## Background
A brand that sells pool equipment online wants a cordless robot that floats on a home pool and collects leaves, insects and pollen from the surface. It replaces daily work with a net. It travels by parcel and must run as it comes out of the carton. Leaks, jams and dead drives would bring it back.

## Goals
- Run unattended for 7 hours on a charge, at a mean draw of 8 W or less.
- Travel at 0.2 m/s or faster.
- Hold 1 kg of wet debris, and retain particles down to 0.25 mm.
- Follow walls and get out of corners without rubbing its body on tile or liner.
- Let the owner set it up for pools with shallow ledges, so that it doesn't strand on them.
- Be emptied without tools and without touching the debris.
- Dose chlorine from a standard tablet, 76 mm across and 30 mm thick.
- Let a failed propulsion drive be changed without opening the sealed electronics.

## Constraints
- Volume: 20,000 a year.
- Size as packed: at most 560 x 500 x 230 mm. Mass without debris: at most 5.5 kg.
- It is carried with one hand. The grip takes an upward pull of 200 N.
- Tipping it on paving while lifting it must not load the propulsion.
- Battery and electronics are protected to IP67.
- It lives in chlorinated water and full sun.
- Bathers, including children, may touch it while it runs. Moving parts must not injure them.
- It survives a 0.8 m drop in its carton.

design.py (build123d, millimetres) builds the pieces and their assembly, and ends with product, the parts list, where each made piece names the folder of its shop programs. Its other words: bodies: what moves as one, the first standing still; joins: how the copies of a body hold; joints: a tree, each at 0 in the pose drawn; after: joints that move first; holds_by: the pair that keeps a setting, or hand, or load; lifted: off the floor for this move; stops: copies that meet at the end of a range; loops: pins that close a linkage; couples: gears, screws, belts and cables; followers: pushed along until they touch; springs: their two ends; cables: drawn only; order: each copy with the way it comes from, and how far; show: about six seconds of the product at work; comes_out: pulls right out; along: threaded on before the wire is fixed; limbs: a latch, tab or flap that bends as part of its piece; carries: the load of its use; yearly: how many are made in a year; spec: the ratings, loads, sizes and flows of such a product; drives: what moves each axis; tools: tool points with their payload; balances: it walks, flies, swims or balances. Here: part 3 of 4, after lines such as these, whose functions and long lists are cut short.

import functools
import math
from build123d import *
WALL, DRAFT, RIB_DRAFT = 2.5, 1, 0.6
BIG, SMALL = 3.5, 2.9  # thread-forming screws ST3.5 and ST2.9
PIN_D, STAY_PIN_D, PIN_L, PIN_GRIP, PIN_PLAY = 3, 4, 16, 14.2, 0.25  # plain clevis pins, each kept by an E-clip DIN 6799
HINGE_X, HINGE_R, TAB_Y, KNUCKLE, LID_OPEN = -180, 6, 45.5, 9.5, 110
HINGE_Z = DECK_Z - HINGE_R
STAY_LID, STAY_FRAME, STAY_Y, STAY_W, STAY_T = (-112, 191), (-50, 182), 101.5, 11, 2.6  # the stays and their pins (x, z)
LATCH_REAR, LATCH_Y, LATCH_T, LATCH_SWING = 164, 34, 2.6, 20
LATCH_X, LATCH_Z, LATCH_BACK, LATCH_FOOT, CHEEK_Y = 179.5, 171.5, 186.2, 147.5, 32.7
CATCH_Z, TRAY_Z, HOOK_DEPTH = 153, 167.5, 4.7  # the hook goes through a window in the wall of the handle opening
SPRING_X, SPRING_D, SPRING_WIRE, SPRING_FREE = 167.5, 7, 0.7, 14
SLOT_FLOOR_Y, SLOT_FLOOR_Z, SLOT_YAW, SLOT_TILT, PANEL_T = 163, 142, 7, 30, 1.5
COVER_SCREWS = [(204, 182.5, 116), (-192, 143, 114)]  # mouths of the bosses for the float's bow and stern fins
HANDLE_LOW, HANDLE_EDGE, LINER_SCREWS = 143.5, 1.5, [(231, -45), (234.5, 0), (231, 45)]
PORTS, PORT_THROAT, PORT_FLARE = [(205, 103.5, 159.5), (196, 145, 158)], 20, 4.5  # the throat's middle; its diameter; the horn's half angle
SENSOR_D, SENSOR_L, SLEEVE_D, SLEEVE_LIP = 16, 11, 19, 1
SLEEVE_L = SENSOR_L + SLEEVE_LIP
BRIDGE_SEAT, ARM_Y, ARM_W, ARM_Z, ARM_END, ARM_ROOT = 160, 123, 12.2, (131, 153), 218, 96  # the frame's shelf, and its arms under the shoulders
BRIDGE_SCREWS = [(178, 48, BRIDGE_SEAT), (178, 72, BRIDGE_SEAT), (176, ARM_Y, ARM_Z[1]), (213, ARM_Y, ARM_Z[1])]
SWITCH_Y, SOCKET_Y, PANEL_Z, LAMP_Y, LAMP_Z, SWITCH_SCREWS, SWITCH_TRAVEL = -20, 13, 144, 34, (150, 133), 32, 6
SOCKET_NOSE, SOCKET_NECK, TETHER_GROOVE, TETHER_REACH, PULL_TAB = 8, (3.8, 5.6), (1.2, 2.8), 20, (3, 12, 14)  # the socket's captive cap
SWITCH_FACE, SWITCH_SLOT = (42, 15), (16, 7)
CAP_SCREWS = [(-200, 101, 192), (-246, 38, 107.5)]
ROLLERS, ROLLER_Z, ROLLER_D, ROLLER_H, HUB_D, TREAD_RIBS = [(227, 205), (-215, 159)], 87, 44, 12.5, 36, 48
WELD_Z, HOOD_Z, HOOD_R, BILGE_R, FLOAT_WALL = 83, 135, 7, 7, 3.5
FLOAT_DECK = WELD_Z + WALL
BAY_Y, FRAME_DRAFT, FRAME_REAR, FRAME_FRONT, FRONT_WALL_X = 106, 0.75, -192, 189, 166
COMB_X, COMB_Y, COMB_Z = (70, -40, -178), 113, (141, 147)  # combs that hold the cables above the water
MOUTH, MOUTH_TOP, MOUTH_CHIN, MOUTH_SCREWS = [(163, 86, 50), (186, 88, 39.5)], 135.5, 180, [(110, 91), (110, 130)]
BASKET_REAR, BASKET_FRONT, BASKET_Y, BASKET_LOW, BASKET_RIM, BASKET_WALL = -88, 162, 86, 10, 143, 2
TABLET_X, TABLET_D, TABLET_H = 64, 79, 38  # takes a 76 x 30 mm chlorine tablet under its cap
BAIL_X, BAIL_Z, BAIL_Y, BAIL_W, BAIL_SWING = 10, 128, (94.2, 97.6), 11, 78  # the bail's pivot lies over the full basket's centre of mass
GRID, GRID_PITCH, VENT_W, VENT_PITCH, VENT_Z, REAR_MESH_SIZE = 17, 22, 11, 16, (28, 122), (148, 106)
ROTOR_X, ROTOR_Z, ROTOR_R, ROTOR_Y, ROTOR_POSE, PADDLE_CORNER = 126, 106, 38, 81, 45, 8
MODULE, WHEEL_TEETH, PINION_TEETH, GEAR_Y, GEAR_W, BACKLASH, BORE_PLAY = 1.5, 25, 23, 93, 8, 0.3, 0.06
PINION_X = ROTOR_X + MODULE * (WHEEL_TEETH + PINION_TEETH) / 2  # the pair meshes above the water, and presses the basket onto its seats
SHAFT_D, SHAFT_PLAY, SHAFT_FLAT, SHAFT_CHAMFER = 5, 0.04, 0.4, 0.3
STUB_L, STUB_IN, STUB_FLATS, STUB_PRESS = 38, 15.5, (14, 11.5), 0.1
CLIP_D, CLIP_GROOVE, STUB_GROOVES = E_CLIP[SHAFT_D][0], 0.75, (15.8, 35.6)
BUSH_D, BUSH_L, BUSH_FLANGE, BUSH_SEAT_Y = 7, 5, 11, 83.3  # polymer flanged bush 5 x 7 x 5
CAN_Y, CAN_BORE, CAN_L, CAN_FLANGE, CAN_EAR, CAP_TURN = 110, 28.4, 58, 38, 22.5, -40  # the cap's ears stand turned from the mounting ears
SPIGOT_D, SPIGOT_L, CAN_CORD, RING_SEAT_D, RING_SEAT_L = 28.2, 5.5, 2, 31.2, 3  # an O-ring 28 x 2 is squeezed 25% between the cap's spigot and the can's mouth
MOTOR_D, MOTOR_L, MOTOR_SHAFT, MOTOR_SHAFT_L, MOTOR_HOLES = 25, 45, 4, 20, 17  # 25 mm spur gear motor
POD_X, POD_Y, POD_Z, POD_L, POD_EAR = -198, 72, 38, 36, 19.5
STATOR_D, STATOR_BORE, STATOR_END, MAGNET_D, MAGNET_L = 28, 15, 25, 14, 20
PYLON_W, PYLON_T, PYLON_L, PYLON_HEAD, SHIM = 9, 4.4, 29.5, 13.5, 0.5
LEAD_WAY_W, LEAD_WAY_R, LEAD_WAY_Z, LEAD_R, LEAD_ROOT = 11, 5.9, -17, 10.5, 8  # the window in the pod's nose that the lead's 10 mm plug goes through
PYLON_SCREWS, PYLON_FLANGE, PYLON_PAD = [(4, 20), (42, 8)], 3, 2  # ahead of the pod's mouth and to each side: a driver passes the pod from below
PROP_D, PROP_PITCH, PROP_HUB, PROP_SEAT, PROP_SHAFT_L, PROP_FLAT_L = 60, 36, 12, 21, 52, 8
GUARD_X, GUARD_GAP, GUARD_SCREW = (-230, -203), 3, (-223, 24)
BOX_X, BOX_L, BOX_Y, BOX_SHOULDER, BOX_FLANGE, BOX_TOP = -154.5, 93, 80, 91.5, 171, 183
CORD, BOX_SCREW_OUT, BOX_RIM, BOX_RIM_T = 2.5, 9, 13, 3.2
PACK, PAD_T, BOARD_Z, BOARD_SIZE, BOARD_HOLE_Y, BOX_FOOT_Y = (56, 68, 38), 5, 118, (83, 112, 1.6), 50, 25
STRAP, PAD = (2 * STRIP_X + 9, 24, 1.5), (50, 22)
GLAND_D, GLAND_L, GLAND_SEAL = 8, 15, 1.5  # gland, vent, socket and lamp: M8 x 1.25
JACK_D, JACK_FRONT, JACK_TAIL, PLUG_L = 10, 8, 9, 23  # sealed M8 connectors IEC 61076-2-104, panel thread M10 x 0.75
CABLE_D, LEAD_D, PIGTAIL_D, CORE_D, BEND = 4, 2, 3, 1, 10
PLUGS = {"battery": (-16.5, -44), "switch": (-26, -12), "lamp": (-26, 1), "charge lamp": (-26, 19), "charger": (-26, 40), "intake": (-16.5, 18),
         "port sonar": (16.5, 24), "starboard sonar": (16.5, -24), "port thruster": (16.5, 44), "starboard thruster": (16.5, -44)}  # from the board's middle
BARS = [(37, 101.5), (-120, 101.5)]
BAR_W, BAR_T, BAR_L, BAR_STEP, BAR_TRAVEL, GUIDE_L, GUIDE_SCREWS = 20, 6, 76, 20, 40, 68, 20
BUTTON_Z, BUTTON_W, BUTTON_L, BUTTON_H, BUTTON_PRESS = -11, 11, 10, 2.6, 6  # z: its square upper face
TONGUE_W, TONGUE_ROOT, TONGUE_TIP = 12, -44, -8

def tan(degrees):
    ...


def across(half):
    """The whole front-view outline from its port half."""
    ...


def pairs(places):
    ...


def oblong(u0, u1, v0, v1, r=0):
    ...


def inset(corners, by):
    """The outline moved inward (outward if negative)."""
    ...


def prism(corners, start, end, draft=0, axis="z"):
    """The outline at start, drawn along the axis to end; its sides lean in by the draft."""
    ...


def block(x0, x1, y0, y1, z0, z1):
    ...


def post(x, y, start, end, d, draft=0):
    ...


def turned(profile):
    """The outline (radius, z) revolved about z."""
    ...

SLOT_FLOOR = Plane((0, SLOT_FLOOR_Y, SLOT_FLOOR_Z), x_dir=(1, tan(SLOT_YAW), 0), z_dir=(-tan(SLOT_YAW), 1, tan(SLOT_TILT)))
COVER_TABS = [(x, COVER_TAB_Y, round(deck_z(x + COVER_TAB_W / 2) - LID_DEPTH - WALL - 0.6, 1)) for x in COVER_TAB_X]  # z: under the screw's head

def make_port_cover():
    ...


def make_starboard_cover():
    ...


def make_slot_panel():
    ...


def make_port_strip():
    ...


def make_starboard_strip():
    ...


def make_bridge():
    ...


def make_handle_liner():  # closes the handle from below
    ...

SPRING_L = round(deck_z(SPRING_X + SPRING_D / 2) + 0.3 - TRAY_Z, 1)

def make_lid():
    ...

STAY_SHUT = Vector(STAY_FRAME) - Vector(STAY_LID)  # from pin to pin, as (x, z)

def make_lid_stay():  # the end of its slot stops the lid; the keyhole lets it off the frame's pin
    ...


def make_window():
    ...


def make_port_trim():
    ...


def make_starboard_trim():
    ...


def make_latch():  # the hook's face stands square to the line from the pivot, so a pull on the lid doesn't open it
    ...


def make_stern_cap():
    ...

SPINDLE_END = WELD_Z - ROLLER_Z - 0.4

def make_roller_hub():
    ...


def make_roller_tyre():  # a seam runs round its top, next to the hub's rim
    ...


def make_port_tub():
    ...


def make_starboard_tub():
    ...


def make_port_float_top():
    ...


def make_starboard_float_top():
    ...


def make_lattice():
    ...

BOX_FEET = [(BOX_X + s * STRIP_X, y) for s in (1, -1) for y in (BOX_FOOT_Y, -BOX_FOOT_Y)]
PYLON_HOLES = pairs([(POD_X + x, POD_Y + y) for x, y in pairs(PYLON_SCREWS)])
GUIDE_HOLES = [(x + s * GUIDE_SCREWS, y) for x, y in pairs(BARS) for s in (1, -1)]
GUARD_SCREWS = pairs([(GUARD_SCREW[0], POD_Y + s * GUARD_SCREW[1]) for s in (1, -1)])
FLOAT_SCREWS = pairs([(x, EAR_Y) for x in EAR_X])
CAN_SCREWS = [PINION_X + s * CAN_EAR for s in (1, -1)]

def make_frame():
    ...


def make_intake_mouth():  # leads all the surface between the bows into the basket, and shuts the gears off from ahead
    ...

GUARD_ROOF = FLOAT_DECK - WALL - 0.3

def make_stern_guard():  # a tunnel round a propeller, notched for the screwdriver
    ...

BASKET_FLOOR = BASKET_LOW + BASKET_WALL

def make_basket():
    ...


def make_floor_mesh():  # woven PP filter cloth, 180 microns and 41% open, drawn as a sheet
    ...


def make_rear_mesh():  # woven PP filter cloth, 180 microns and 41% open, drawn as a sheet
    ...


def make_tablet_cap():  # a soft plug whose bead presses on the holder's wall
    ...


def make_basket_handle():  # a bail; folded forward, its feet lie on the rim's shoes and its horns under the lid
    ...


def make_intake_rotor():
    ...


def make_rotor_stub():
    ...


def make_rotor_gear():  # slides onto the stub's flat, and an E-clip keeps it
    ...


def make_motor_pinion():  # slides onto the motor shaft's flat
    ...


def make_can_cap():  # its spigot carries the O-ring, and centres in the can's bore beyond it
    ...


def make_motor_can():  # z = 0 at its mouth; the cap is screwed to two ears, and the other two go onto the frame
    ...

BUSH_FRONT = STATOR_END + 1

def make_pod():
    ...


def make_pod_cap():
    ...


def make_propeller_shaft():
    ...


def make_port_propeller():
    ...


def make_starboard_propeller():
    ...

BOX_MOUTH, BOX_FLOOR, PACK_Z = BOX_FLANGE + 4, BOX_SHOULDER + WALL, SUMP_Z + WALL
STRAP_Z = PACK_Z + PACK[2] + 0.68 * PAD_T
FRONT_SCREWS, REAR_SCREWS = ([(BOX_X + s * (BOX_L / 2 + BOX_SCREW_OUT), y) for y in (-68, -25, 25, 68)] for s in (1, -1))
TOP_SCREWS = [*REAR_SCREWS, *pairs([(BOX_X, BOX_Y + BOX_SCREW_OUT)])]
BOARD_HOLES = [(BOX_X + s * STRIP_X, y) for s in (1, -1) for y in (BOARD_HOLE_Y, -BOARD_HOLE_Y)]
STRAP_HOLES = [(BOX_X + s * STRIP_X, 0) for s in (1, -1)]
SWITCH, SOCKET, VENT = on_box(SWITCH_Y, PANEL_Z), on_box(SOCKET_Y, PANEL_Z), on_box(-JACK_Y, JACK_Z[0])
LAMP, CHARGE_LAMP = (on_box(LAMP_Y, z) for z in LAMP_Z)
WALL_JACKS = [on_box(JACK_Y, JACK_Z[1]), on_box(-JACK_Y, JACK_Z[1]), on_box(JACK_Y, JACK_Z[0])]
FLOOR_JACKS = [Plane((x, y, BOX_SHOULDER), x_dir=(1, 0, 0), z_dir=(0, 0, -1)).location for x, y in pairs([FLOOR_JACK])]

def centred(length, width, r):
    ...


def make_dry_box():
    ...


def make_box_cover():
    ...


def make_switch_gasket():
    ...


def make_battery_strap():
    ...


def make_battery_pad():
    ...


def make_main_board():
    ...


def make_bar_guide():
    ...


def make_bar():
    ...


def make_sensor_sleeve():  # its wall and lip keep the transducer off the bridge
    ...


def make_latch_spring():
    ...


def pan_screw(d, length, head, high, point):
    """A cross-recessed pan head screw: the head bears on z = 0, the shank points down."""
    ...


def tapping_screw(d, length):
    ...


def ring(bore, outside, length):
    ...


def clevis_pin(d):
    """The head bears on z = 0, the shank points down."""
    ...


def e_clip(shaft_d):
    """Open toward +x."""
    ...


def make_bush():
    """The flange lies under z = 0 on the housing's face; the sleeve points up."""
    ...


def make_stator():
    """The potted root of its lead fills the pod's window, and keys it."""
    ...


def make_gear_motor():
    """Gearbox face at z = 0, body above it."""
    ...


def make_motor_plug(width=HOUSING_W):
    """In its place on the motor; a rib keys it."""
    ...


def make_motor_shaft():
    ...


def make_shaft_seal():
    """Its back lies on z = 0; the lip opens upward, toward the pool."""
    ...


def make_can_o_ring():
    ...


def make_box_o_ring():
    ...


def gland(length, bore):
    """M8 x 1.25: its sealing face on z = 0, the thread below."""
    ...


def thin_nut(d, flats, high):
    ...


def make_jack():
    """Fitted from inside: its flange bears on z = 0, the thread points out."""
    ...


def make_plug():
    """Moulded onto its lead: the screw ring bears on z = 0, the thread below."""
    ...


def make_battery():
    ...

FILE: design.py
def make_switch_case():
    """Its face lies on z = 0 behind the gasket; the tapped holes are blind."""
    with BuildPart() as case:
        add([prism(centred(*SWITCH_FACE, 3), 0, -7), block(-12, 12, -6, 6, -13, -7)])
        add([block(-6 - SWITCH_TRAVEL / 2, 6 + SWITCH_TRAVEL / 2, -4.6, 4.6, -4, 0), *(post(s * SWITCH_SCREWS / 2, 0, 0, -5.5, 3) for s in (1, -1))], mode=Mode.SUBTRACT)
    return case.part


def make_switch_slider():
    with BuildPart() as slider:
        add([block(-6, 6, -4.5, 4.5, -3.95, -0.3), prism(oblong(-4.5, 4.5, -3, 3, 0.8), -0.3, 10)])
        with Locations((0, 0, 10)), GridLocations(2.4, 0, 3, 1):
            Box(0.8, 7, 1, mode=Mode.SUBTRACT)
    return slider.part


def make_socket():
    """Its nose has a deep groove for the cap's tether, and a neck for the cap's bead."""
    (low, high), (neck, lip), end = TETHER_GROOVE, SOCKET_NECK, SOCKET_NOSE
    with BuildPart() as socket:  # takes a 5.5 x 2.1 mm plug
        add(turned([(0, -13), (3.25, -13), (3.25, -8), (4, -8), (4, 0), (6.2, 0), (6.2, neck), (5, neck), (5, end, 0.5), (2.85, end), (2.85, end - 9), (1, end - 9), (1, end - 1.5), (0, end - 1.5)]))
        add([turned(oblong(4.2, 7, low, high)), turned(oblong(4.3, 7, neck, lip))], mode=Mode.SUBTRACT)
    return socket.part


def make_lamp():
    with BuildPart() as lamp:
        add(turned([(0, -13), (3.25, -13), (3.25, -8), (4, -8), (4, 0), (5, 0), (5, 1.5), (2.5, 1.5), (2.5, 4, 2.3), (0, 4)]))
    return lamp.part


def make_socket_cap():
    """A cup with a bead and a pull tab; a strap ties it to a ring in the socket's groove."""
    (neck, lip), top, (thick, wide, long) = SOCKET_NECK, SOCKET_NOSE + 2, PULL_TAB
    low, high = TETHER_GROOVE[0] + 0.2, TETHER_GROOVE[1] - 0.2
    loop = [(0, low), (TETHER_REACH, low, 4), (TETHER_REACH, top, 4), (0, top)]
    with BuildPart() as cap:
        add(turned([(4.3, neck + 0.1), (7, neck + 0.1), (7, top), (0, top), (0, SOCKET_NOSE), (4.6, SOCKET_NOSE), (4.6, lip), (4.3, lip)]))
        add(prism(centred(thick, wide, 1), top, top + long))
        add(turned(oblong(4.2, 7, low, high)))
        add((prism(loop, -2, 2, axis="x") - prism(inset(loop, high - low), -2, 2, axis="x")) & block(-2, 2, 6, TETHER_REACH, low, top))
    return cap.part


def make_transducer():
    with BuildPart() as transducer:
        Cylinder(SENSOR_D / 2, SENSOR_L, align=(Align.CENTER, Align.CENTER, Align.MIN))
    return transducer.part


# ---------------------------------------------------------------- places
def aimed(at, way, x_dir=None):
    return Plane(at, x_dir=x_dir, z_dir=way).location


def from_below(x, y, z):
    """The place of a screw that is driven upward."""
    return aimed((x, y, z), (0, 0, -1))


def pinion_turn():
    """How far the pinion stands turned about y, so that its teeth lie in the gaps of the rotor's gear."""
    return round(180 - (180 - ROTOR_POSE * WHEEL_TEETH) / PINION_TEETH, 1)


def pin_pair(x, y, z, out, clip_way):
    """A pin on each side: its head bears at y and faces outboard (1) or inboard (-1), and its clip is pushed on along clip_way."""
    return [aimed((x, s * y, z), (0, s * out, 0), clip_way) for s in (1, -1)]


ROTOR, PINION = (aimed((x, 0, ROTOR_Z), (0, 1, 0), (1, 0, 0)) * Rot(0, 0, turn) for x, turn in ((ROTOR_X, -ROTOR_POSE), (PINION_X, pinion_turn())))
SIDES = {"port": 1, "starboard": -1}
THRUSTERS = [aimed((POD_X, side * POD_Y, POD_Z), (-1, 0, 0), (0, 0, 1)) for side in (1, -1)]
ROTOR_ENDS = [ROTOR, ROTOR * Rot(180, 0, 0)]
CAN = aimed((PINION_X, CAN_Y, ROTOR_Z), (0, 1, 0), (-1, 0, 0)) * Rot(0, 0, CAP_TURN)
CAN_END = CAN * Pos(0, 0, CAN_L + 2 * WALL)
SQUEEZED = 0.8 * GLAND_SEAL
ON_SEAL, BEHIND_SEAL, SEAL_ON_FACE = Pos(0, 0, SQUEEZED), Pos(0, 0, -WALL - SQUEEZED), Pos(0, 0, (SQUEEZED - GLAND_SEAL) / 2)
JACKS = [place * BEHIND_SEAL for place in (*FLOOR_JACKS, *WALL_JACKS)]  # thrusters, sonars, intake
CLIPS = [(ROTOR_ENDS[0], STUB_GROOVES[0]), (ROTOR_ENDS[1], STUB_GROOVES[0]), (ROTOR, STUB_GROOVES[1])]
STAY_WAY = Vector(STAY_SHUT.X, 0, STAY_SHUT.Y).normalized()
STAY_PINS = [*pin_pair(STAY_LID[0], STAY_Y + STAY_T + 0.1 - PIN_GRIP, STAY_LID[1], -1, (1, 0, 0)), *pin_pair(STAY_FRAME[0], STAY_Y - 0.2, STAY_FRAME[1], -1, (0, 0, 1))]
BAIL_PINS = pin_pair(BAIL_X, BAIL_Y[1] + 0.15, BAIL_Z, 1, (0, 0, -1))
LATCH_PINS, HINGE_PINS = pin_pair(LATCH_X, CHEEK_Y + 0.1, LATCH_Z, 1, (0, 0, 1)), pin_pair(HINGE_X, TAB_Y + 4.3, HINGE_Z, 1, (0, 0, 1))
IN_GROOVE = Pos(0, 0, -PIN_GRIP - 0.625)
SENSORS = [aimed((x - 1.5, y, z), (-1, 0, 0)) for x, y, z in pairs(PORTS)]
BAR_PLACES = [Pos(x, y, FLOAT_DECK) * Rot(0, 0, 180 if x * y > 0 else 0) for x, y in pairs(BARS)]  # the buttons face the free side: outboard at the bow, inboard astern
PANELS = [SLOT_FLOOR.location * Pos(0, 0, -PANEL_T), aimed((0, -SLOT_FLOOR_Y, SLOT_FLOOR_Z), (tan(SLOT_YAW), 1, -tan(SLOT_TILT)), (1, -tan(SLOT_YAW), 0))]
MESH_Z = sum(VENT_Z) / 2
REAR_MESH = aimed((BASKET_REAR + BASKET_WALL + (BASKET_RIM - MESH_Z) * tan(DRAFT), 0, MESH_Z), (1, 0, tan(DRAFT)), (0, 1, 0))
BRIDGE_SEATS = [(x, y, z - 3 if z == BRIDGE_SEAT else z - 3.4 + (x - 3 - FRONT_WALL_X - WALL) * tan(0.5)) for x, y, z in pairs(BRIDGE_SCREWS)]
PYLON_SEATS = [(x, y, FLOAT_DECK - PYLON_PAD - PYLON_FLANGE + (abs(abs(y) - POD_Y) - 2) * tan(RIB_DRAFT)) for x, y in PYLON_HOLES]

GUARD_SEATS = [(x, y, GUARD_ROOF + (GUARD_X[1] - x - 2) * tan(RIB_DRAFT)) for x, y in GUARD_SCREWS]
ROLLER_FOOT = ROLLER_Z + SPINDLE_END - 0.8  # under the washer

if __name__ == "__main__":
    big, small, long = tapping_screw(BIG, 13), tapping_screw(SMALL, 9.5), tapping_screw(SMALL, 19)
    bush, nut, jack, plug = make_bush(), thin_nut(GLAND_D, 13, 4), make_jack(), make_plug()
    thin_pin, thick_pin, thin_clip, thick_clip = clevis_pin(PIN_D), clevis_pin(STAY_PIN_D), e_clip(PIN_D), e_clip(STAY_PIN_D)
    assembly = Compound(children=[
        Location() * make_frame(),  # Frame-1
        Location() * make_port_tub(),  # Port float tub-1
        Location() * make_starboard_tub(),  # Starboard float tub-1
        Location() * make_port_float_top(),  # Port float top-1
        Location() * make_starboard_float_top(),  # Starboard float top-1
        *[from_below(x, y, WELD_Z) * big for x, y in FLOAT_SCREWS],  # Float screw
        *[Pos(x, y, ROLLER_Z) * make_roller_hub() for x, y in pairs(ROLLERS)],  # Roller hub
        *[Pos(x, y, ROLLER_Z) * make_roller_tyre() for x, y in pairs(ROLLERS)],  # Roller tyre
        *[Pos(x, y, ROLLER_FOOT) * ring(3.2, 9, 0.8) for x, y in pairs(ROLLERS)],  # Roller washer
        *[from_below(x, y, ROLLER_FOOT) * small for x, y in pairs(ROLLERS)],  # Roller screw
        Location() * make_port_cover(),  # Port cover-1
        Location() * make_starboard_cover(),  # Starboard cover-1
        Location() * make_port_strip(),  # Port rub strip-1
        Location() * make_starboard_strip(),  # Starboard rub strip-1
        *[place * make_slot_panel() for place in PANELS],  # Slot panel
        *[aimed((x, side * (y - WALL), z), (0, -side, 0)) * big for side in (1, -1) for x, y, z in COVER_SCREWS],  # Cover screw
        *[Pos(*seat) * big for seat in pairs(COVER_TABS)],  # Cover tab screw
        Location() * make_bridge(),  # Bow bridge-1
        Location() * make_handle_liner(),  # Handle liner-1
        *[from_below(x, y, HANDLE_LOW + 1.5) * small for x, y in LINER_SCREWS],  # Liner screw
        *[from_below(*seat) * big for seat in BRIDGE_SEATS],  # Bridge screw
        *[place * make_sensor_sleeve() for place in SENSORS],  # Sensor sleeve
        *[place * Pos(0, 0, SLEEVE_LIP) * make_transducer() for place in SENSORS],  # Transducer
        Location() * make_lid(),  # Lid-1
        Location() * make_window(),  # Window-1
        Location() * make_port_trim(),  # Port trim-1
        Location() * make_starboard_trim(),  # Starboard trim-1
        Location() * make_latch(),  # Latch-1
        Pos(SPRING_X, 0, TRAY_Z) * make_latch_spring(),  # Latch spring-1
        *[place * thin_pin for place in LATCH_PINS],  # Latch pin
        *[place * IN_GROOVE * thin_clip for place in LATCH_PINS],  # Latch clip
        *[place * thin_pin for place in HINGE_PINS],  # Hinge pin
        *[place * IN_GROOVE * thin_clip for place in HINGE_PINS],  # Hinge clip
        *[aimed((STAY_LID[0], y, STAY_LID[1]), (0, 1, 0), STAY_WAY) * make_lid_stay() for y in (STAY_Y, -STAY_Y - STAY_T)],  # Lid stay
        *[place * thick_pin for place in STAY_PINS],  # Stay pin
        *[place * IN_GROOVE * thick_clip for place in STAY_PINS],  # Stay clip
        Location() * make_stern_cap(),  # Stern cap-1
        *[from_below(x, y, z - WALL) * big for x, y, z in pairs(CAP_SCREWS)],  # Cap screw
        SWITCH * BEHIND_SEAL * SEAL_ON_FACE * make_switch_gasket(),  # Switch gasket-1
        SWITCH * BEHIND_SEAL * make_switch_case(),  # Switch case-1
        SWITCH * BEHIND_SEAL * Pos(-SWITCH_TRAVEL / 2, 0, 0) * make_switch_slider(),  # Switch slider-1
        *[SWITCH * Pos(s * SWITCH_SCREWS / 2, 0, 0) * pan_screw(3, 8, 5.6, 2.4, 0.4) for s in (1, -1)],  # Switch screw
        SOCKET * ON_SEAL * make_socket(),  # Charging socket-1
        LAMP * ON_SEAL * make_lamp(),  # Status lamp-1
        CHARGE_LAMP * ON_SEAL * make_lamp(),  # Charge lamp-1
        *[place * Pos(0, 0, -WALL - 4) * nut for place in (SOCKET, CHARGE_LAMP, LAMP)],  # Panel nut
        SOCKET * ON_SEAL * make_socket_cap(),  # Socket cap-1
        Location() * make_intake_mouth(),  # Intake mouth-1
        *[aimed((FRAME_FRONT + WALL, y, z), (1, 0, 0)) * small for y, z in across(MOUTH_SCREWS)],  # Mouth screw
        *[Pos(0, s * POD_Y, 0) * make_stern_guard() for s in (1, -1)],  # Stern guard
        *[from_below(*seat) * big for seat in GUARD_SEATS],  # Guard screw
        Location() * make_basket(),  # Basket-1
        Location() * make_lattice(),  # Lattice-1
        Location() * make_basket_handle(),  # Basket handle-1
        *[place * thick_pin for place in BAIL_PINS],  # Bail pin
        *[place * IN_GROOVE * thick_clip for place in BAIL_PINS],  # Bail clip
        Pos(0, 0, BASKET_FLOOR) * make_floor_mesh(),  # Floor mesh-1
        REAR_MESH * make_rear_mesh(),  # Rear mesh-1
        Pos(TABLET_X, 0, BASKET_FLOOR + TABLET_H) * make_tablet_cap(),  # Tablet cap-1
        ROTOR * make_intake_rotor(),  # Intake rotor-1
        *[end * Pos(0, 0, ROTOR_Y - STUB_IN) * make_rotor_stub() for end in ROTOR_ENDS],  # Rotor stub
        *[end * Pos(0, 0, BUSH_SEAT_Y) * bush for end in ROTOR_ENDS],  # Rotor bush
        *[end * Pos(0, 0, ROTOR_Y - STUB_IN + z + 0.025) * e_clip(SHAFT_D) for end, z in CLIPS],  # Rotor clip
        ROTOR * Pos(0, 0, GEAR_Y) * make_rotor_gear(),  # Rotor gear-1
        PINION * Pos(0, 0, GEAR_Y) * make_motor_pinion(),  # Motor pinion-1
        CAN * make_can_cap(),  # Can cap-1
        CAN * Pos(0, 0, -0.7) * Rot(180, 0, 0) * make_shaft_seal(),  # Shaft seal-1
        CAN * Pos(0, 0, WALL) * make_gear_motor(),  # Intake motor-1
        PINION * Pos(0, 0, CAN_Y + WALL) * make_motor_shaft(),  # Intake motor shaft-1
        CAN * Pos(0, 0, WALL) * make_motor_plug(),  # Motor plug-1
        *[CAN * Pos(0, s * MOTOR_HOLES / 2, 0) * Rot(180, 0, 0) * pan_screw(3, 6, 5.6, 2.4, 0.4) for s in (1, -1)],  # Motor screw
        CAN * Pos(0, 0, WALL + RING_SEAT_L / 2) * make_can_o_ring(),  # Can O-ring-1
        CAN * Pos(0, 0, WALL) * make_motor_can(),  # Motor can-1
        *[CAN * Pos(s * CAN_EAR, 0, 0) * Rot(180, 0, 0) * small for s in (1, -1)],  # Can cap screw
        *[aimed((x, CAN_Y + WALL + 3, ROTOR_Z), (0, 1, 0)) * small for x in CAN_SCREWS],  # Can screw
        *[place * make_pod() for place in THRUSTERS],  # Thruster pod
        *[place * Pos(0, 0, -STATOR_END) * make_stator() for place in THRUSTERS],  # Thruster stator
        *[place * Pos(0, 0, 1 - STATOR_END) * ring(SHAFT_D, MAGNET_D, MAGNET_L) for place in THRUSTERS],  # Thruster magnet
        *[place * Pos(0, 0, z) * ring(SHAFT_D, 10, SHIM) for place in THRUSTERS for z in (1 - STATOR_END - SHIM, 1 - STATOR_END + MAGNET_L)],  # Thrust washer
        *[place * Pos(0, 0, -BUSH_FRONT) * Rot(180, 0, 0) * bush for place in THRUSTERS],  # Front bush
        *[place * Pos(0, 0, -2) * bush for place in THRUSTERS],  # Rear bush
        *[place * Pos(0, 0, PROP_SEAT - PROP_SHAFT_L) * make_propeller_shaft() for place in THRUSTERS],  # Propeller shaft
        *[place * make_pod_cap() for place in THRUSTERS],  # Pod cap
        *[place * Pos(s * POD_EAR, 0, WALL) * small for place in THRUSTERS for s in (1, -1)],  # Pod cap screw
        THRUSTERS[0] * make_port_propeller(),  # Port propeller-1
        THRUSTERS[1] * make_starboard_propeller(),  # Starboard propeller-1
        *[place * Pos(0, 0, PROP_SEAT + WALL) * pan_screw(2.5, 8, 5, 2.1, 0.3) for place in THRUSTERS],  # Propeller screw, thread lock
        *[from_below(*seat) * small for seat in PYLON_SEATS],  # Pylon screw
        Location() * make_dry_box(),  # Dry box-1
        Location() * make_box_o_ring(),  # Box O-ring-1
        Location() * make_box_cover(),  # Box cover-1
        *[from_below(x, y, BOX_FLANGE - BOX_RIM_T) * small for x, y in FRONT_SCREWS],  # Box front screw
        *[Pos(x, y, BOX_TOP) * long for x, y in TOP_SCREWS],  # Box top screw
        *[from_below(x, y, FLOAT_DECK) * tapping_screw(BIG, 16) for x, y in BOX_FEET],  # Box foot screw
        CAN_END * ON_SEAL * gland(GLAND_L, CABLE_D),  # Cable gland-1
        VENT * ON_SEAL * gland(8, 0),  # Pressure vent-1
        *[place * SEAL_ON_FACE * ring(GLAND_D, 13, GLAND_SEAL) for place in (CAN_END, VENT, SOCKET, CHARGE_LAMP, LAMP)],  # Gland seal
        *[place * Pos(0, 0, -WALL - 4) * nut for place in (CAN_END, VENT)],  # Gland nut
        *[place * jack for place in JACKS[:2]],  # Thruster jack
        *[place * jack for place in JACKS[2:4]],  # Sonar jack
        JACKS[4] * jack,  # Intake jack-1
        *[place * SEAL_ON_FACE * ring(JACK_D, 14, GLAND_SEAL) for place in JACKS],  # Jack seal
        *[place * Pos(0, 0, SQUEEZED + WALL) * thin_nut(JACK_D, 13, 2.5) for place in JACKS],  # Jack nut
        *[place * Pos(0, 0, JACK_FRONT) * plug for place in JACKS[:2]],  # Thruster plug
        *[place * Pos(0, 0, JACK_FRONT) * plug for place in JACKS[2:4]],  # Sonar plug
        JACKS[4] * Pos(0, 0, JACK_FRONT) * plug,  # Intake plug-1
        Pos(BOX_X, 0, PACK_Z) * make_battery(),  # Battery-1
        Pos(BOX_X, 0, STRAP_Z - PAD_T) * make_battery_pad(),  # Battery pad-1
        Pos(BOX_X, 0, STRAP_Z) * make_battery_strap(),  # Battery strap-1
        *[Pos(x, y, STRAP_Z + STRAP[2]) * small for x, y in STRAP_HOLES],  # Strap screw
        Pos(BOX_X, 0, BOARD_Z) * make_main_board(),  # Main board-1
        *[Pos(x, y, BOARD_Z + BOARD_SIZE[2]) * small for x, y in BOARD_HOLES],  # Board screw
        *[place * make_bar_guide() for place in BAR_PLACES],  # Bar guide
        *[place * make_bar() for place in BAR_PLACES],  # Stranding bar
        *[from_below(x, y, FLOAT_DECK - WALL) * small for x, y in GUIDE_HOLES],  # Guide screw
    ])


# ---------------------------------------------------------------- product
def made(name, material, finish, **more):
    return {name: {"folder": name.lower().replace(" ", "_"), "material": material, "finish": finish, **more}}


def handed(name, material, finish):
    return {**made("Port " + name, material, finish), **made("Starboard " + name, material, finish)}


def bought(names, what, **more):
    return {name: {"bought": what, **more} for name in names.split(", ")}


def each(name, *numbers):
    """Copies by their numbers; a single number n stands for 1 to n."""
    return [f"{name}-{k}" for k in (range(1, numbers[0] + 1) if len(numbers) == 1 else numbers)]


def put(copies, way, travel):
    return {"put": [copies] if isinstance(copies, str) else copies, "from": list(way), "travel": travel}


def group(name, first, *steps):
    return {"group": name, "steps": [{"put": [first]}, *steps]}


def thread(d, pitch, start, end, male):
    return {"male": male, "d": d, "pitch": pitch, "from": list(start), "to": list(end)}


def hinge(name, on, at, axis, **more):
    return {"name": name, "type": "hinge", "on": on, "moves": name, "at": list(at), "axis": list(axis), **more}


def cable(d, *points):
    return {"d": d, "finish": "black rubber", "through": [["hull", [round(v, 1) for v in at], list(way)] for at, way in points]}


UP, DOWN, FORE, AFT, PORT, STARBOARD = (0, 0, 1), (0, 0, -1), (1, 0, 0), (-1, 0, 0), (0, 1, 0), (0, -1, 0)
BLACK, GRAPHITE, SILVER, WHITE = "#17191d plastic", "#3b4049 plastic", "#cfcfc9 paint", "#e6e6e0 plastic"
CORNERS = [f"{side} {end}" for end in ("bow", "stern") for side in SIDES]
M8 = [thread(GLAND_D, 1.25, (0, 0, 0), (0, 0, -8), True)]
# At 1300 rpm each propeller takes 0.008 N m and gives 1.5 N, for 0.3 m/s; the paddles' tips run at 0.48 m/s.
PROP_RPM, INTAKE_RPM, BASKET_LIFT = 1300, 130 * PINION_TEETH // WHEEL_TEETH, 210
THRUSTER_MOTOR = "frameless brushless motor 28 x 21, potted stator and encased magnet, 7.4 V 6 W, 0.015 N m"
INTAKE_MOTOR = "gear motor 25 mm, 7.4 V 3 W, 130 rpm, 0.1 N m, Hall encoder"
SLIDE_SWITCH = "sealed slide switch 12 V 5 A, IP67"
DC_SOCKET = "sealed DC panel socket 5.5 x 2.1, M8, 15 V 3 A, with tethered cap"
JACK_THREADS = [thread(JACK_D, 0.75, (0, 0, 0), (0, 0, JACK_FRONT), True), thread(8, 1, (0, 0, JACK_FRONT), (0, 0, JACK_FRONT - 7), False)]
CONNECTORS = {"Thruster": "3 pins, 3 A", "Sonar": "4 pins, 3 A", "Intake": "5 pins, 3 A"}
JACK_COPIES = [*each("Thruster jack", 2), *each("Sonar jack", 2), "Intake jack-1"]
PINS = {"Latch": 2, "Hinge": 2, "Stay": 4, "Bail": 2}
OUT_OF_HEADER = [round(-v, 4) for v in Plane(CAN).x_dir]


def on_axis(place, z):
    return tuple((place * Pos(0, 0, z)).position)


def to_plug(name, way, top):
    """The last bend of a lead that arrives level at that height, and its end in the plug on the board."""
    x, y = BOX_X + PLUGS[name][0], PLUGS[name][1]
    return [((x - BEND * way[0], y - BEND * way[1], top), way), ((x, y, top - BEND), DOWN), ((x, y, BOARD_Z + BOARD_SIZE[2]), DOWN)]


def to_stern(place, s, z, lift=0):
    """Aft through the combs, round the frame's end, and forward into the plug on that jack."""
    (x, y, plug_z), r = on_axis(place, JACK_FRONT + PLUG_L), 3 * CABLE_D + 1
    return [*(((comb, s * COMB_Y, z + lift), AFT) for comb in (*COMB_X, x)), ((x - r, s * (COMB_Y - r), z + lift), (0, -s, 0)),
            ((x - r, y + s * r, plug_z + lift), (0, -s, 0)), ((x, y, plug_z + lift), FORE)]


def jack_lead(place, name, s):
    """From a jack in the rear wall forward, and inboard to the board."""
    _, y, z = tail = on_axis(place, -JACK_TAIL)
    return cable(PIGTAIL_D, (tail, FORE), ((BOX_X + PLUGS[name][0] - BEND, y, z), FORE), ((BOX_X + PLUGS[name][0], y - s * BEND, z), (0, -s, 0)), *to_plug(name, (0, -s, 0), z))


def control_lead(tail, name, s, top):
    """From the back of a control forward, round in a loop toward port (1) or starboard (-1), and aft to the board."""
    x, y = BOX_X - 6, PLUGS[name][1]
    return cable(PIGTAIL_D, (tail, FORE), ((x, y - 2 * s * BEND, top), FORE), ((x + BEND, y - s * BEND, top), (0, s, 0)), ((x, y, top), AFT), *to_plug(name, AFT, top))


def side_cables(name, k):
    """The leads of a thruster and of two transducers, and their jacks' leads inside the box."""
    s, floor, wall = SIDES[name], JACKS[k], JACKS[k + 2]
    (inner_x, inner_y, inner_z), outer = [(x - 1.5 - SLEEVE_L, s * y, z) for x, y, z in PORTS]
    (x, y, _), level, past = on_axis(floor, -JACK_TAIL), PANEL_Z - 3, s * (ARM_Y + ARM_W)
    return [cable(CABLE_D, ((POD_X + STATOR_END + LEAD_ROOT, s * POD_Y + LEAD_R, POD_Z), FORE), (on_axis(floor, JACK_FRONT + PLUG_L), UP)),
            cable(PIGTAIL_D, (on_axis(floor, -JACK_TAIL), UP), ((x, y, level - BEND - 4), UP), *to_plug(name + " thruster", (0, -s, 0), level)),
            cable(LEAD_D, ((inner_x, inner_y, inner_z), AFT), ((inner_x - 8.5, inner_y + s * 8.5, inner_z), (0, s, 0)), ((inner_x - 8.5, past - s * 9, inner_z), (0, s, 0)),
                  ((inner_x - 18, past, inner_z - 1), (-1, 0, -0.2)), ((ARM_ROOT + 30, past - s * 7, COMB_Z[1] + 1), (-1, -s * 0.4, 0)), *to_stern(wall, s, COMB_Z[1], 1)),
            cable(LEAD_D, (outer, AFT), ((ARM_ROOT + 30, past - s * 5, COMB_Z[1] - 1), (-1, -s * 0.4, 0)), *to_stern(wall, s, COMB_Z[1], -1)),
            jack_lead(wall, name + " sonar", s)]


def thruster_steps(k):
    """The stator's plug is passed through the pod's window first, and hangs on its lead until the thruster is screwed on."""
    return [group(f"thruster rotor {k}", f"Propeller shaft-{k}", put(f"Thruster magnet-{k}", FORE, 40), put(f"Thrust washer-{2 * k - 1}", FORE, 20), put(f"Thrust washer-{2 * k}", AFT, 40)),
            group(f"pod cap {k}", f"Pod cap-{k}", put(f"Rear bush-{k}", FORE, 15)),
            group(f"thruster {k}", f"Thruster pod-{k}", put(f"Front bush-{k}", AFT, 45), put(f"Thruster stator-{k}", AFT, 40), put(f"@thruster rotor {k}", AFT, 45),
                  put(f"@pod cap {k}", AFT, 40), put(each("Pod cap screw", 2 * k - 1, 2 * k), AFT, 20)),
            put(f"@thruster {k}", DOWN, 40)]


def out_of(place, sign=1):
    return [round(sign * v, 4) for v in Plane(place).z_dir]


def from_inside(copies, place, travel):
    """Down into the box, and then outward onto its rear wall."""
    return {"put": copies, "path": [[travel * v for v in out_of(place, -1)], [0, 0, 50]]}


def wall_steps():
    """What is sealed into the dry box's rear wall."""
    outside = zip((VENT, SOCKET, CHARGE_LAMP, LAMP), ("Pressure vent-1", ["Charging socket-1", "Socket cap-1"], "Charge lamp-1", "Status lamp-1"), ("Gland nut-2", *each("Panel nut", 3)))
    return [*(step for k, (place, copy, nut) in enumerate(outside, 2) for step in (put(f"Gland seal-{k}", out_of(place), 20), put(copy, out_of(place), 30), from_inside([nut], place, 12))),
            *(step for k, place in reversed([*enumerate(WALL_JACKS, 3)]) for step in (
                from_inside([f"Jack seal-{k}"], place, 10), from_inside([JACK_COPIES[k - 1]], place, 12), put(f"Jack nut-{k}", out_of(place), 20))),
            from_inside(["Switch gasket-1"], SWITCH, 10), from_inside(["Switch case-1", "Switch slider-1"], SWITCH, 14), put(each("Switch screw", 2), out_of(SWITCH), 25)]


def side_steps(side, k):
    """The float and its cover are screwed together on the bench, and go onto the frame as one."""
    name, s = side.capitalize(), SIDES[side]
    tyres = [group(f"roller {n}", f"Roller hub-{n}", {"put": [f"Roller tyre-{n}"], "in_place": "poured"}) for n in (k, k + 2)]  # injection-moulded over the hub
    return [*tyres, group(side + " cover", name + " cover-1", put(f"Slot panel-{k}", (0, -s, 0), 60), put(name + " rub strip-1", (0, -s, 0), 60)),
            group(side + " float", name + " float tub-1", put(name + " float top-1", UP, 40), *(put(f"@roller {n}", UP, 30) for n in (k, k + 2)),
                  put(each("Roller washer", k, k + 2), DOWN, 10), put(each("Roller screw", k, k + 2), DOWN, 15),
                  put(f"@{side} cover", (0, s, 0), 150), put(each("Cover screw", 2 * k - 1, 2 * k), (0, -s, 0), 45)),
            put(f"@{side} float", (0, s, 0), 160)]


def lid_steps(k, s):
    """One side's hinge pin and stay pin with their clips; they are fitted with the lid open."""
    return [{"put": [f"Hinge pin-{k}"], "path": [[0, s * (PIN_L + 1), 0], [0, 0, 30]]}, {"put": [f"Hinge clip-{k}"], "path": [[0, 0, -10], [-60, 0, 0]]},
            {"put": [f"Stay pin-{k}"], "path": [[0, -s * (PIN_L + 1), 0], [0, 0, -2], [-130, 0, 0]]}, {"put": [f"Stay clip-{k}"], "path": [[-28, 0, 0], [0, 0, -2], [0, -s * 25, 0], [-100, 0, 0]]}]


product = {
    "name": "Cordless pool skimmer robot",
    "yearly": 20000,
    "pieces": {
        **made("Frame", "ASA", BLACK), **handed("float tub", "ASA", BLACK), **handed("float top", "ASA", BLACK),
        **handed("cover", "ASA", SILVER), **handed("rub strip", "ASA", BLACK), **made("Slot panel", "PC", "#2b2c2b plastic"),
        **made("Bow bridge", "ASA", "#20242b plastic"), **made("Handle liner", "ASA", BLACK), **made("Sensor sleeve", "silicone", "black rubber"),
        **made("Lid", "ASA", "#2b3039 plastic"), **made("Window", "PC", "clear"), **handed("trim", "ASA", SILVER),
        **made("Latch", "ASA", "#5a9bd5 plastic"), **made("Latch spring", "stainless steel 304", "stainless steel"), **made("Lid stay", "acetal (POM)", BLACK),
        **made("Stern cap", "ASA", BLACK), **made("Stern guard", "ASA", BLACK), **made("Intake mouth", "ASA", BLACK),
        **made("Roller hub", "acetal (POM)", "#2b3039 plastic"), **made("Roller tyre", "TPU", "black rubber"),
        **made("Basket", "PP", GRAPHITE), **made("Lattice", "PP", "#4a4e57 plastic"), **made("Basket handle", "PP", BLACK), **made("Tablet cap", "TPE", GRAPHITE),
        **made("Floor mesh", "fabric", WHITE), **made("Rear mesh", "fabric", WHITE),  # woven PP filter cloth from the roll
        **made("Intake rotor", "PP", BLACK), **made("Rotor stub", "stainless steel 316", "stainless steel"),
        **made("Rotor gear", "acetal (POM)", BLACK), **made("Motor pinion", "acetal (POM)", BLACK),
        **made("Can cap", "ASA", BLACK), **made("Motor can", "ASA", BLACK),
        **made("Thruster pod", "ASA", BLACK), **made("Pod cap", "ASA", BLACK), **handed("propeller", "PA6-GF30", BLACK),
        **made("Propeller shaft", "stainless steel 316", "stainless steel"),
        **made("Dry box", "ASA", BLACK), **made("Box cover", "ASA", GRAPHITE), **made("Main board", "FR4", "green plastic"),
        **made("Battery strap", "stainless steel 304", "stainless steel"), **made("Battery pad", "foam", "black rubber"), **made("Switch gasket", "silicone", "black rubber"),
        **made("Bar guide", "ASA", BLACK), **made("Stranding bar", "acetal (POM)", GRAPHITE),
        **bought("Float screw, Cover screw, Cover tab screw, Bridge screw, Cap screw, Guard screw", "TAPPING 3.5x13", material="stainless steel 316"),
        **bought("Box foot screw", "TAPPING 3.5x16", material="stainless steel 316"),
        **bought("Liner screw, Mouth screw, Pod cap screw, Box front screw, Strap screw, Board screw, Guide screw, Roller screw, Pylon screw, Can screw, Can cap screw",
                 "TAPPING 2.9x9.5", material="stainless steel 316"),
        **bought("Box top screw", "TAPPING 2.9x19", material="stainless steel 316"),
        **bought("Switch screw", "pan head sealing screw M3 x 8 with a captive silicone O-ring", material="stainless steel 316", finish="stainless steel", grams=0.8,
                 threads=[thread(3, 0.5, (0, 0, 0), (0, 0, -8), True)]),
        **bought("Motor screw", "pan head sealing screw M3 x 6 with a captive silicone O-ring", material="stainless steel 316", finish="stainless steel", grams=0.7,
                 threads=[thread(3, 0.5, (0, 0, 0), (0, 0, -6), True)]),
        "Propeller screw, thread lock": {"bought": "ISO7045 M2.5x8", "material": "stainless steel 316"},
        **bought("Latch pin, Hinge pin", "clevis pin 3 x 16 with head and clip groove", material="stainless steel 316", finish="stainless steel", grams=1),
        **bought("Latch clip, Hinge clip", "DIN6799 2.3", material="stainless steel 316"),
        **bought("Stay pin, Bail pin", "clevis pin 4 x 16 with head and clip groove", material="stainless steel 316", finish="stainless steel", grams=1.9),
        **bought("Stay clip, Bail clip", "DIN6799 3.2", material="stainless steel 316"),
        **bought("Roller washer", "large washer ISO 7093, 3.2 x 9 x 0.8", material="stainless steel 316", finish="stainless steel", grams=0.35),
        **bought("Rotor clip", "DIN6799 4", material="stainless steel 316"),
        **bought("Gland nut, Panel nut", "ISO4035 M8", material="stainless steel 316"),
        **bought("Can O-ring", "ORING 28x2", material="rubber EPDM"),
        **bought("Box O-ring", "O-ring 158 x 2.5, silicone 40 Shore A", material="silicone", finish="black rubber", grams=3),
        **bought("Shaft seal", "lip seal 4 x 8 x 2.8, FKM", material="rubber FKM", finish="black rubber", grams=0.2),
        **bought("Rotor bush, Front bush, Rear bush", "water-lubricated polymer flanged bush 5 x 7 x 5", material="acetal (POM)", finish=WHITE, grams=0.2),
        **bought("Thrust washer", "shim ring DIN 988, 5 x 10 x 0.5", material="stainless steel 316", finish="stainless steel", grams=0.25),
        **bought("Thruster stator", THRUSTER_MOTOR, material="copper", finish=BLACK, grams=52),
        **bought("Thruster magnet", THRUSTER_MOTOR, material="stainless steel 316", finish="stainless steel", grams=19),
        **bought("Intake motor", INTAKE_MOTOR, material="steel", finish="zinc steel", grams=88,
                 threads=[thread(3, 0.5, (0, s * MOTOR_HOLES / 2, 0), (0, s * MOTOR_HOLES / 2, 6), False) for s in (1, -1)]),
        **bought("Intake motor shaft", INTAKE_MOTOR, material="stainless steel 304", finish="stainless steel", grams=2),
        **bought("Motor plug", "crimp housing JST PH, 5 ways, 2 A", material="PA6", finish=WHITE, grams=0.3),
        **bought("Transducer", "sealed ultrasonic transducer 16 mm, 40 kHz", material="aluminium", finish=BLACK, grams=4),
        **bought("Battery", "lithium-ion pack 2S3P 18650, 7.3 V 7.8 Ah, with protection board and thermistor", material="steel", finish="#2456a8 plastic", grams=300),
        **bought("Switch case", SLIDE_SWITCH, material="PA6", finish=BLACK, grams=7,
                 threads=[thread(3, 0.5, (s * SWITCH_SCREWS / 2, 0, 0), (s * SWITCH_SCREWS / 2, 0, -5.5), False) for s in (1, -1)]),
        **bought("Switch slider", SLIDE_SWITCH, material="PA6", finish=BLACK, grams=1),
        **bought("Charging socket", DC_SOCKET, material="brass", finish="nickel", grams=7, threads=M8),
        **bought("Status lamp", "sealed panel lamp M8, green LED 2 V 5 mA, IP67", material="brass", finish="nickel", grams=4, threads=M8),
        **bought("Charge lamp", "sealed panel lamp M8, RGB LED with common anode, 3 V 5 mA, IP67", material="brass", finish="nickel", grams=4, threads=M8),
        **bought("Socket cap", DC_SOCKET, material="silicone", finish="black rubber", grams=1.6),
        **bought("Cable gland", "cable gland M8, IP68, for 3 to 5 mm cable", material="PA6", finish=BLACK, grams=3, threads=M8),
        **bought("Gland seal", "sealing washer 8 x 13 x 1.5, EPDM", material="rubber EPDM", finish="black rubber", grams=0.1),
        **{name + " jack": {"bought": f"circular connector M8, {kind}, panel socket, rear mount, potted leads, IP68", "material": "stainless steel 316", "finish": "stainless steel",
                            "grams": 6, "threads": JACK_THREADS} for name, kind in CONNECTORS.items()},
        **{name + " plug": {"bought": f"circular connector M8, {kind}, plug moulded onto the cable, IP68", "material": "PA6", "finish": BLACK, "grams": 4,
                            "threads": [thread(8, 1, (0, 0, 0), (0, 0, -6), True)]} for name, kind in CONNECTORS.items()},
        **bought("Jack seal", "sealing washer 10 x 14 x 1.5, EPDM", material="rubber EPDM", finish="black rubber", grams=0.1),
        **bought("Jack nut", "panel nut M10 x 0.75", material="stainless steel 316", finish="stainless steel", grams=1.3, threads=[thread(JACK_D, 0.75, (0, 0, 0), (0, 0, 2.5), False)]),
        **bought("Pressure vent", "membrane vent M8, IP68", material="PA6", finish=BLACK, grams=2, threads=M8)},
    "bodies": {
        "hull": ["Frame-1"],
        "lid": ["Lid-1", "Window-1", "Port trim-1", "Starboard trim-1", "Latch spring-1", *(copy for name in ("Latch", "Hinge", "Stay") for kind in (" pin", " clip") for copy in each(name + kind, 2))],
        "latch": ["Latch-1"], "port stay": ["Lid stay-1"], "starboard stay": ["Lid stay-2"],
        "basket": ["Basket-1", "Lattice-1", "Floor mesh-1", "Rear mesh-1", "Tablet cap-1", *each("Rotor bush", 2), *each("Bail pin", 2), *each("Bail clip", 2)],
        "bail": ["Basket handle-1"],
        "intake": ["Intake rotor-1", "Rotor gear-1", *each("Rotor stub", 2), *each("Rotor clip", 3)],
        "intake pinion": ["Motor pinion-1", "Intake motor shaft-1"],
        "switch": ["Switch slider-1"],
        **{side + " propeller": [f"{side.capitalize()} propeller-1", f"Propeller shaft-{k}", f"Thruster magnet-{k}", f"Propeller screw, thread lock-{k}", *each("Thrust washer", 2 * k - 1, 2 * k)]
           for k, side in enumerate(SIDES, 1)},
        **{corner + " roller": [f"Roller {piece}-{k}" for piece in ("hub", "tyre", "washer", "screw")] for k, corner in enumerate(CORNERS, 1)},
        **{corner + " bar": [f"Stranding bar-{k}"] for k, corner in enumerate(CORNERS, 1)}},
    "joins": [
        *([f"{side} {a}-1", f"{side} {b}-1", "weld"] for side in ("Port", "Starboard") for a, b in (("float top", "float tub"), ("rub strip", "cover"))),
        ["Slot panel-1", "Port cover-1", "glue"], ["Slot panel-2", "Starboard cover-1", "glue"],
        *([piece, "Lid-1", "glue"] for piece in ("Window-1", "Port trim-1", "Starboard trim-1")),
        *([f"{name} clip-{k + 1}", f"{name} pin-{k + 1}", "snap"] for name, count in PINS.items() for k in range(count)),
        *([f"Rotor clip-{k}", f"Rotor stub-{stub}", "snap"] for k, stub in enumerate((1, 2, 1), 1)),
        *([f"Roller tyre-{k}", f"Roller hub-{k}", "overmould"] for k in range(1, 5)),
        *(join for k in range(1, 5) for join in ([f"Sensor sleeve-{k}", "Bow bridge-1", "press"], [f"Transducer-{k}", f"Sensor sleeve-{k}", "press"])),
        *([piece, "Basket-1", "weld"] for piece in ("Floor mesh-1", "Rear mesh-1")),
        ["Battery pad-1", "Battery strap-1", "glue"], ["Lattice-1", "Basket-1", "snap"], ["Tablet cap-1", "Basket-1", "press"], ["Socket cap-1", "Charging socket-1", "press"],
        ["Shaft seal-1", "Can cap-1", "press"], ["Motor plug-1", "Intake motor-1", "press"],
        *(join for k in (1, 2) for join in (
            [f"Rotor bush-{k}", "Basket-1", "press"], [f"Rotor stub-{k}", "Intake rotor-1", "press"], [f"Front bush-{k}", f"Thruster pod-{k}", "press"],
            [f"Rear bush-{k}", f"Pod cap-{k}", "press"], [f"Thruster stator-{k}", f"Thruster pod-{k}", "glue"], [f"Thruster magnet-{k}", f"Propeller shaft-{k}", "glue"]))],

    "joints": [
        *(hinge(side + " propeller", "hull", (POD_X, s * POD_Y, POD_Z), (s, 0, 0)) for side, s in SIDES.items()),
        hinge("lid", "hull", (HINGE_X, 0, HINGE_Z), STARBOARD, range=[0, LID_OPEN], after={"latch": LATCH_SWING}, holds_by="hand"),
        hinge("latch", "lid", (LATCH_X, 0, LATCH_Z), STARBOARD, range=[0, LATCH_SWING]),
        *(hinge(side + " stay", "lid", (STAY_LID[0], s * STAY_Y, STAY_LID[1]), PORT) for side, s in SIDES.items()),
        {"name": "basket", "type": "slide", "on": "hull", "moves": "basket", "at": [0, 0, BASKET_RIM], "axis": list(UP), "range": [0, BASKET_LIFT], "comes_out": True,
         "after": {"latch": LATCH_SWING, "lid": LID_OPEN}, "holds_by": "hand"},
        hinge("intake", "basket", (ROTOR_X, 0, ROTOR_Z), PORT),
        hinge("intake pinion", "hull", (PINION_X, GEAR_Y, ROTOR_Z), PORT),
        hinge("bail", "basket", (BAIL_X, 0, BAIL_Z), STARBOARD, range=[0, BAIL_SWING], after={"latch": LATCH_SWING, "lid": LID_OPEN}, holds_by="hand"),
        *(hinge(corner + " roller", "hull", (x, y, ROLLER_Z), UP) for corner, (x, y) in zip(CORNERS, pairs(ROLLERS))),
        *({"name": corner + " bar", "type": "slide", "on": "hull", "moves": corner + " bar", "at": [*at, FLOAT_DECK], "axis": list(DOWN), "range": [0, BAR_TRAVEL], "lifted": True,
           "holds_by": [corner + " button", f"Bar guide-{k}"]} for k, (corner, at) in enumerate(zip(CORNERS, pairs(BARS)), 1)),
        {"name": "switch", "type": "slide", "on": "hull", "moves": "switch", "at": list(SWITCH.position), "axis": list(PORT), "range": [0, SWITCH_TRAVEL]}],
    "loops": [{"type": "slot", "between": [side + " stay", "hull"], "at": [STAY_FRAME[0], s * STAY_Y, STAY_FRAME[1]], "axis": list(PORT), "along": list(STAY_WAY)} for side, s in SIDES.items()],
    "limbs": [{"name": corner + " button", "of": f"Stranding bar-{k}", "box": [[-TONGUE_W / 2 - 0.4, -6, TONGUE_ROOT], [TONGUE_W / 2 + 0.4, 0, TONGUE_TIP + 0.4]],
               "at": list((place * Pos(0, 1 - BAR_T / 2, TONGUE_ROOT)).position), "axis": [round(-v) for v in Plane(place).x_dir], "range": [0, BUTTON_PRESS]} for k, (corner, place) in enumerate(zip(CORNERS, BAR_PLACES), 1)],
    "followers": [{"joint": corner + " button", "between": [corner + " button", f"Bar guide-{k}"], "toward": -1} for k, corner in enumerate(CORNERS, 1)],
    "stops": [
        {"joint": "lid", "at": 0, "between": ["Lid-1", "Frame-1"]}, {"joint": "lid", "at": LID_OPEN, "between": ["Lid stay-1", "Stay pin-3"]},
        *({"joint": "latch", "at": at, "between": ["Latch-1", "Lid-1"]} for at in (0, LATCH_SWING)),
        {"joint": "basket", "at": 0, "between": ["Basket-1", "Frame-1"]},
        *({"joint": "bail", "at": at, "between": ["Basket handle-1", "Basket-1"]} for at in (0, BAIL_SWING)),
        *({"joint": "switch", "at": at, "between": ["Switch slider-1", "Switch case-1"]} for at in (0, SWITCH_TRAVEL)),
        *(stop for k, corner in enumerate(CORNERS, 1) for stop in (
            {"joint": corner + " bar", "at": 0, "between": [f"Stranding bar-{k}", "Frame-1"]},
            {"joint": corner + " bar", "at": BAR_TRAVEL, "between": [f"Stranding bar-{k}", f"Bar guide-{k}"]}))],
    "couples": [{"follows": "intake pinion", "drive": "intake", "ratio": -WHEEL_TEETH / PINION_TEETH, "between": ["Motor pinion-1", "Rotor gear-1"]}],
    "springs": [{"copy": "Latch spring-1", "from": ["lid", [SPRING_X, 0, TRAY_Z]], "to": ["latch", [SPRING_X, 0, TRAY_Z + SPRING_L]]}],
    "drives": [
        *({"joint": side + " propeller", "by": [f"Thruster stator-{k}", f"Thruster magnet-{k}"], "rated": 0.015, "peak": 0.04, "speed": 6 * PROP_RPM} for k, side in enumerate(SIDES, 1)),
        {"joint": "intake", "by": ["Intake motor-1", "Intake motor shaft-1"], "rated": 0.1, "peak": 0.27, "speed": 6 * INTAKE_RPM}],
    "tools": [{"on": "Basket-1", "at": [0, 0, BASKET_FLOOR], "payload_kg": 1}],
    "balances": True,  # it floats, level, at a draught of 87
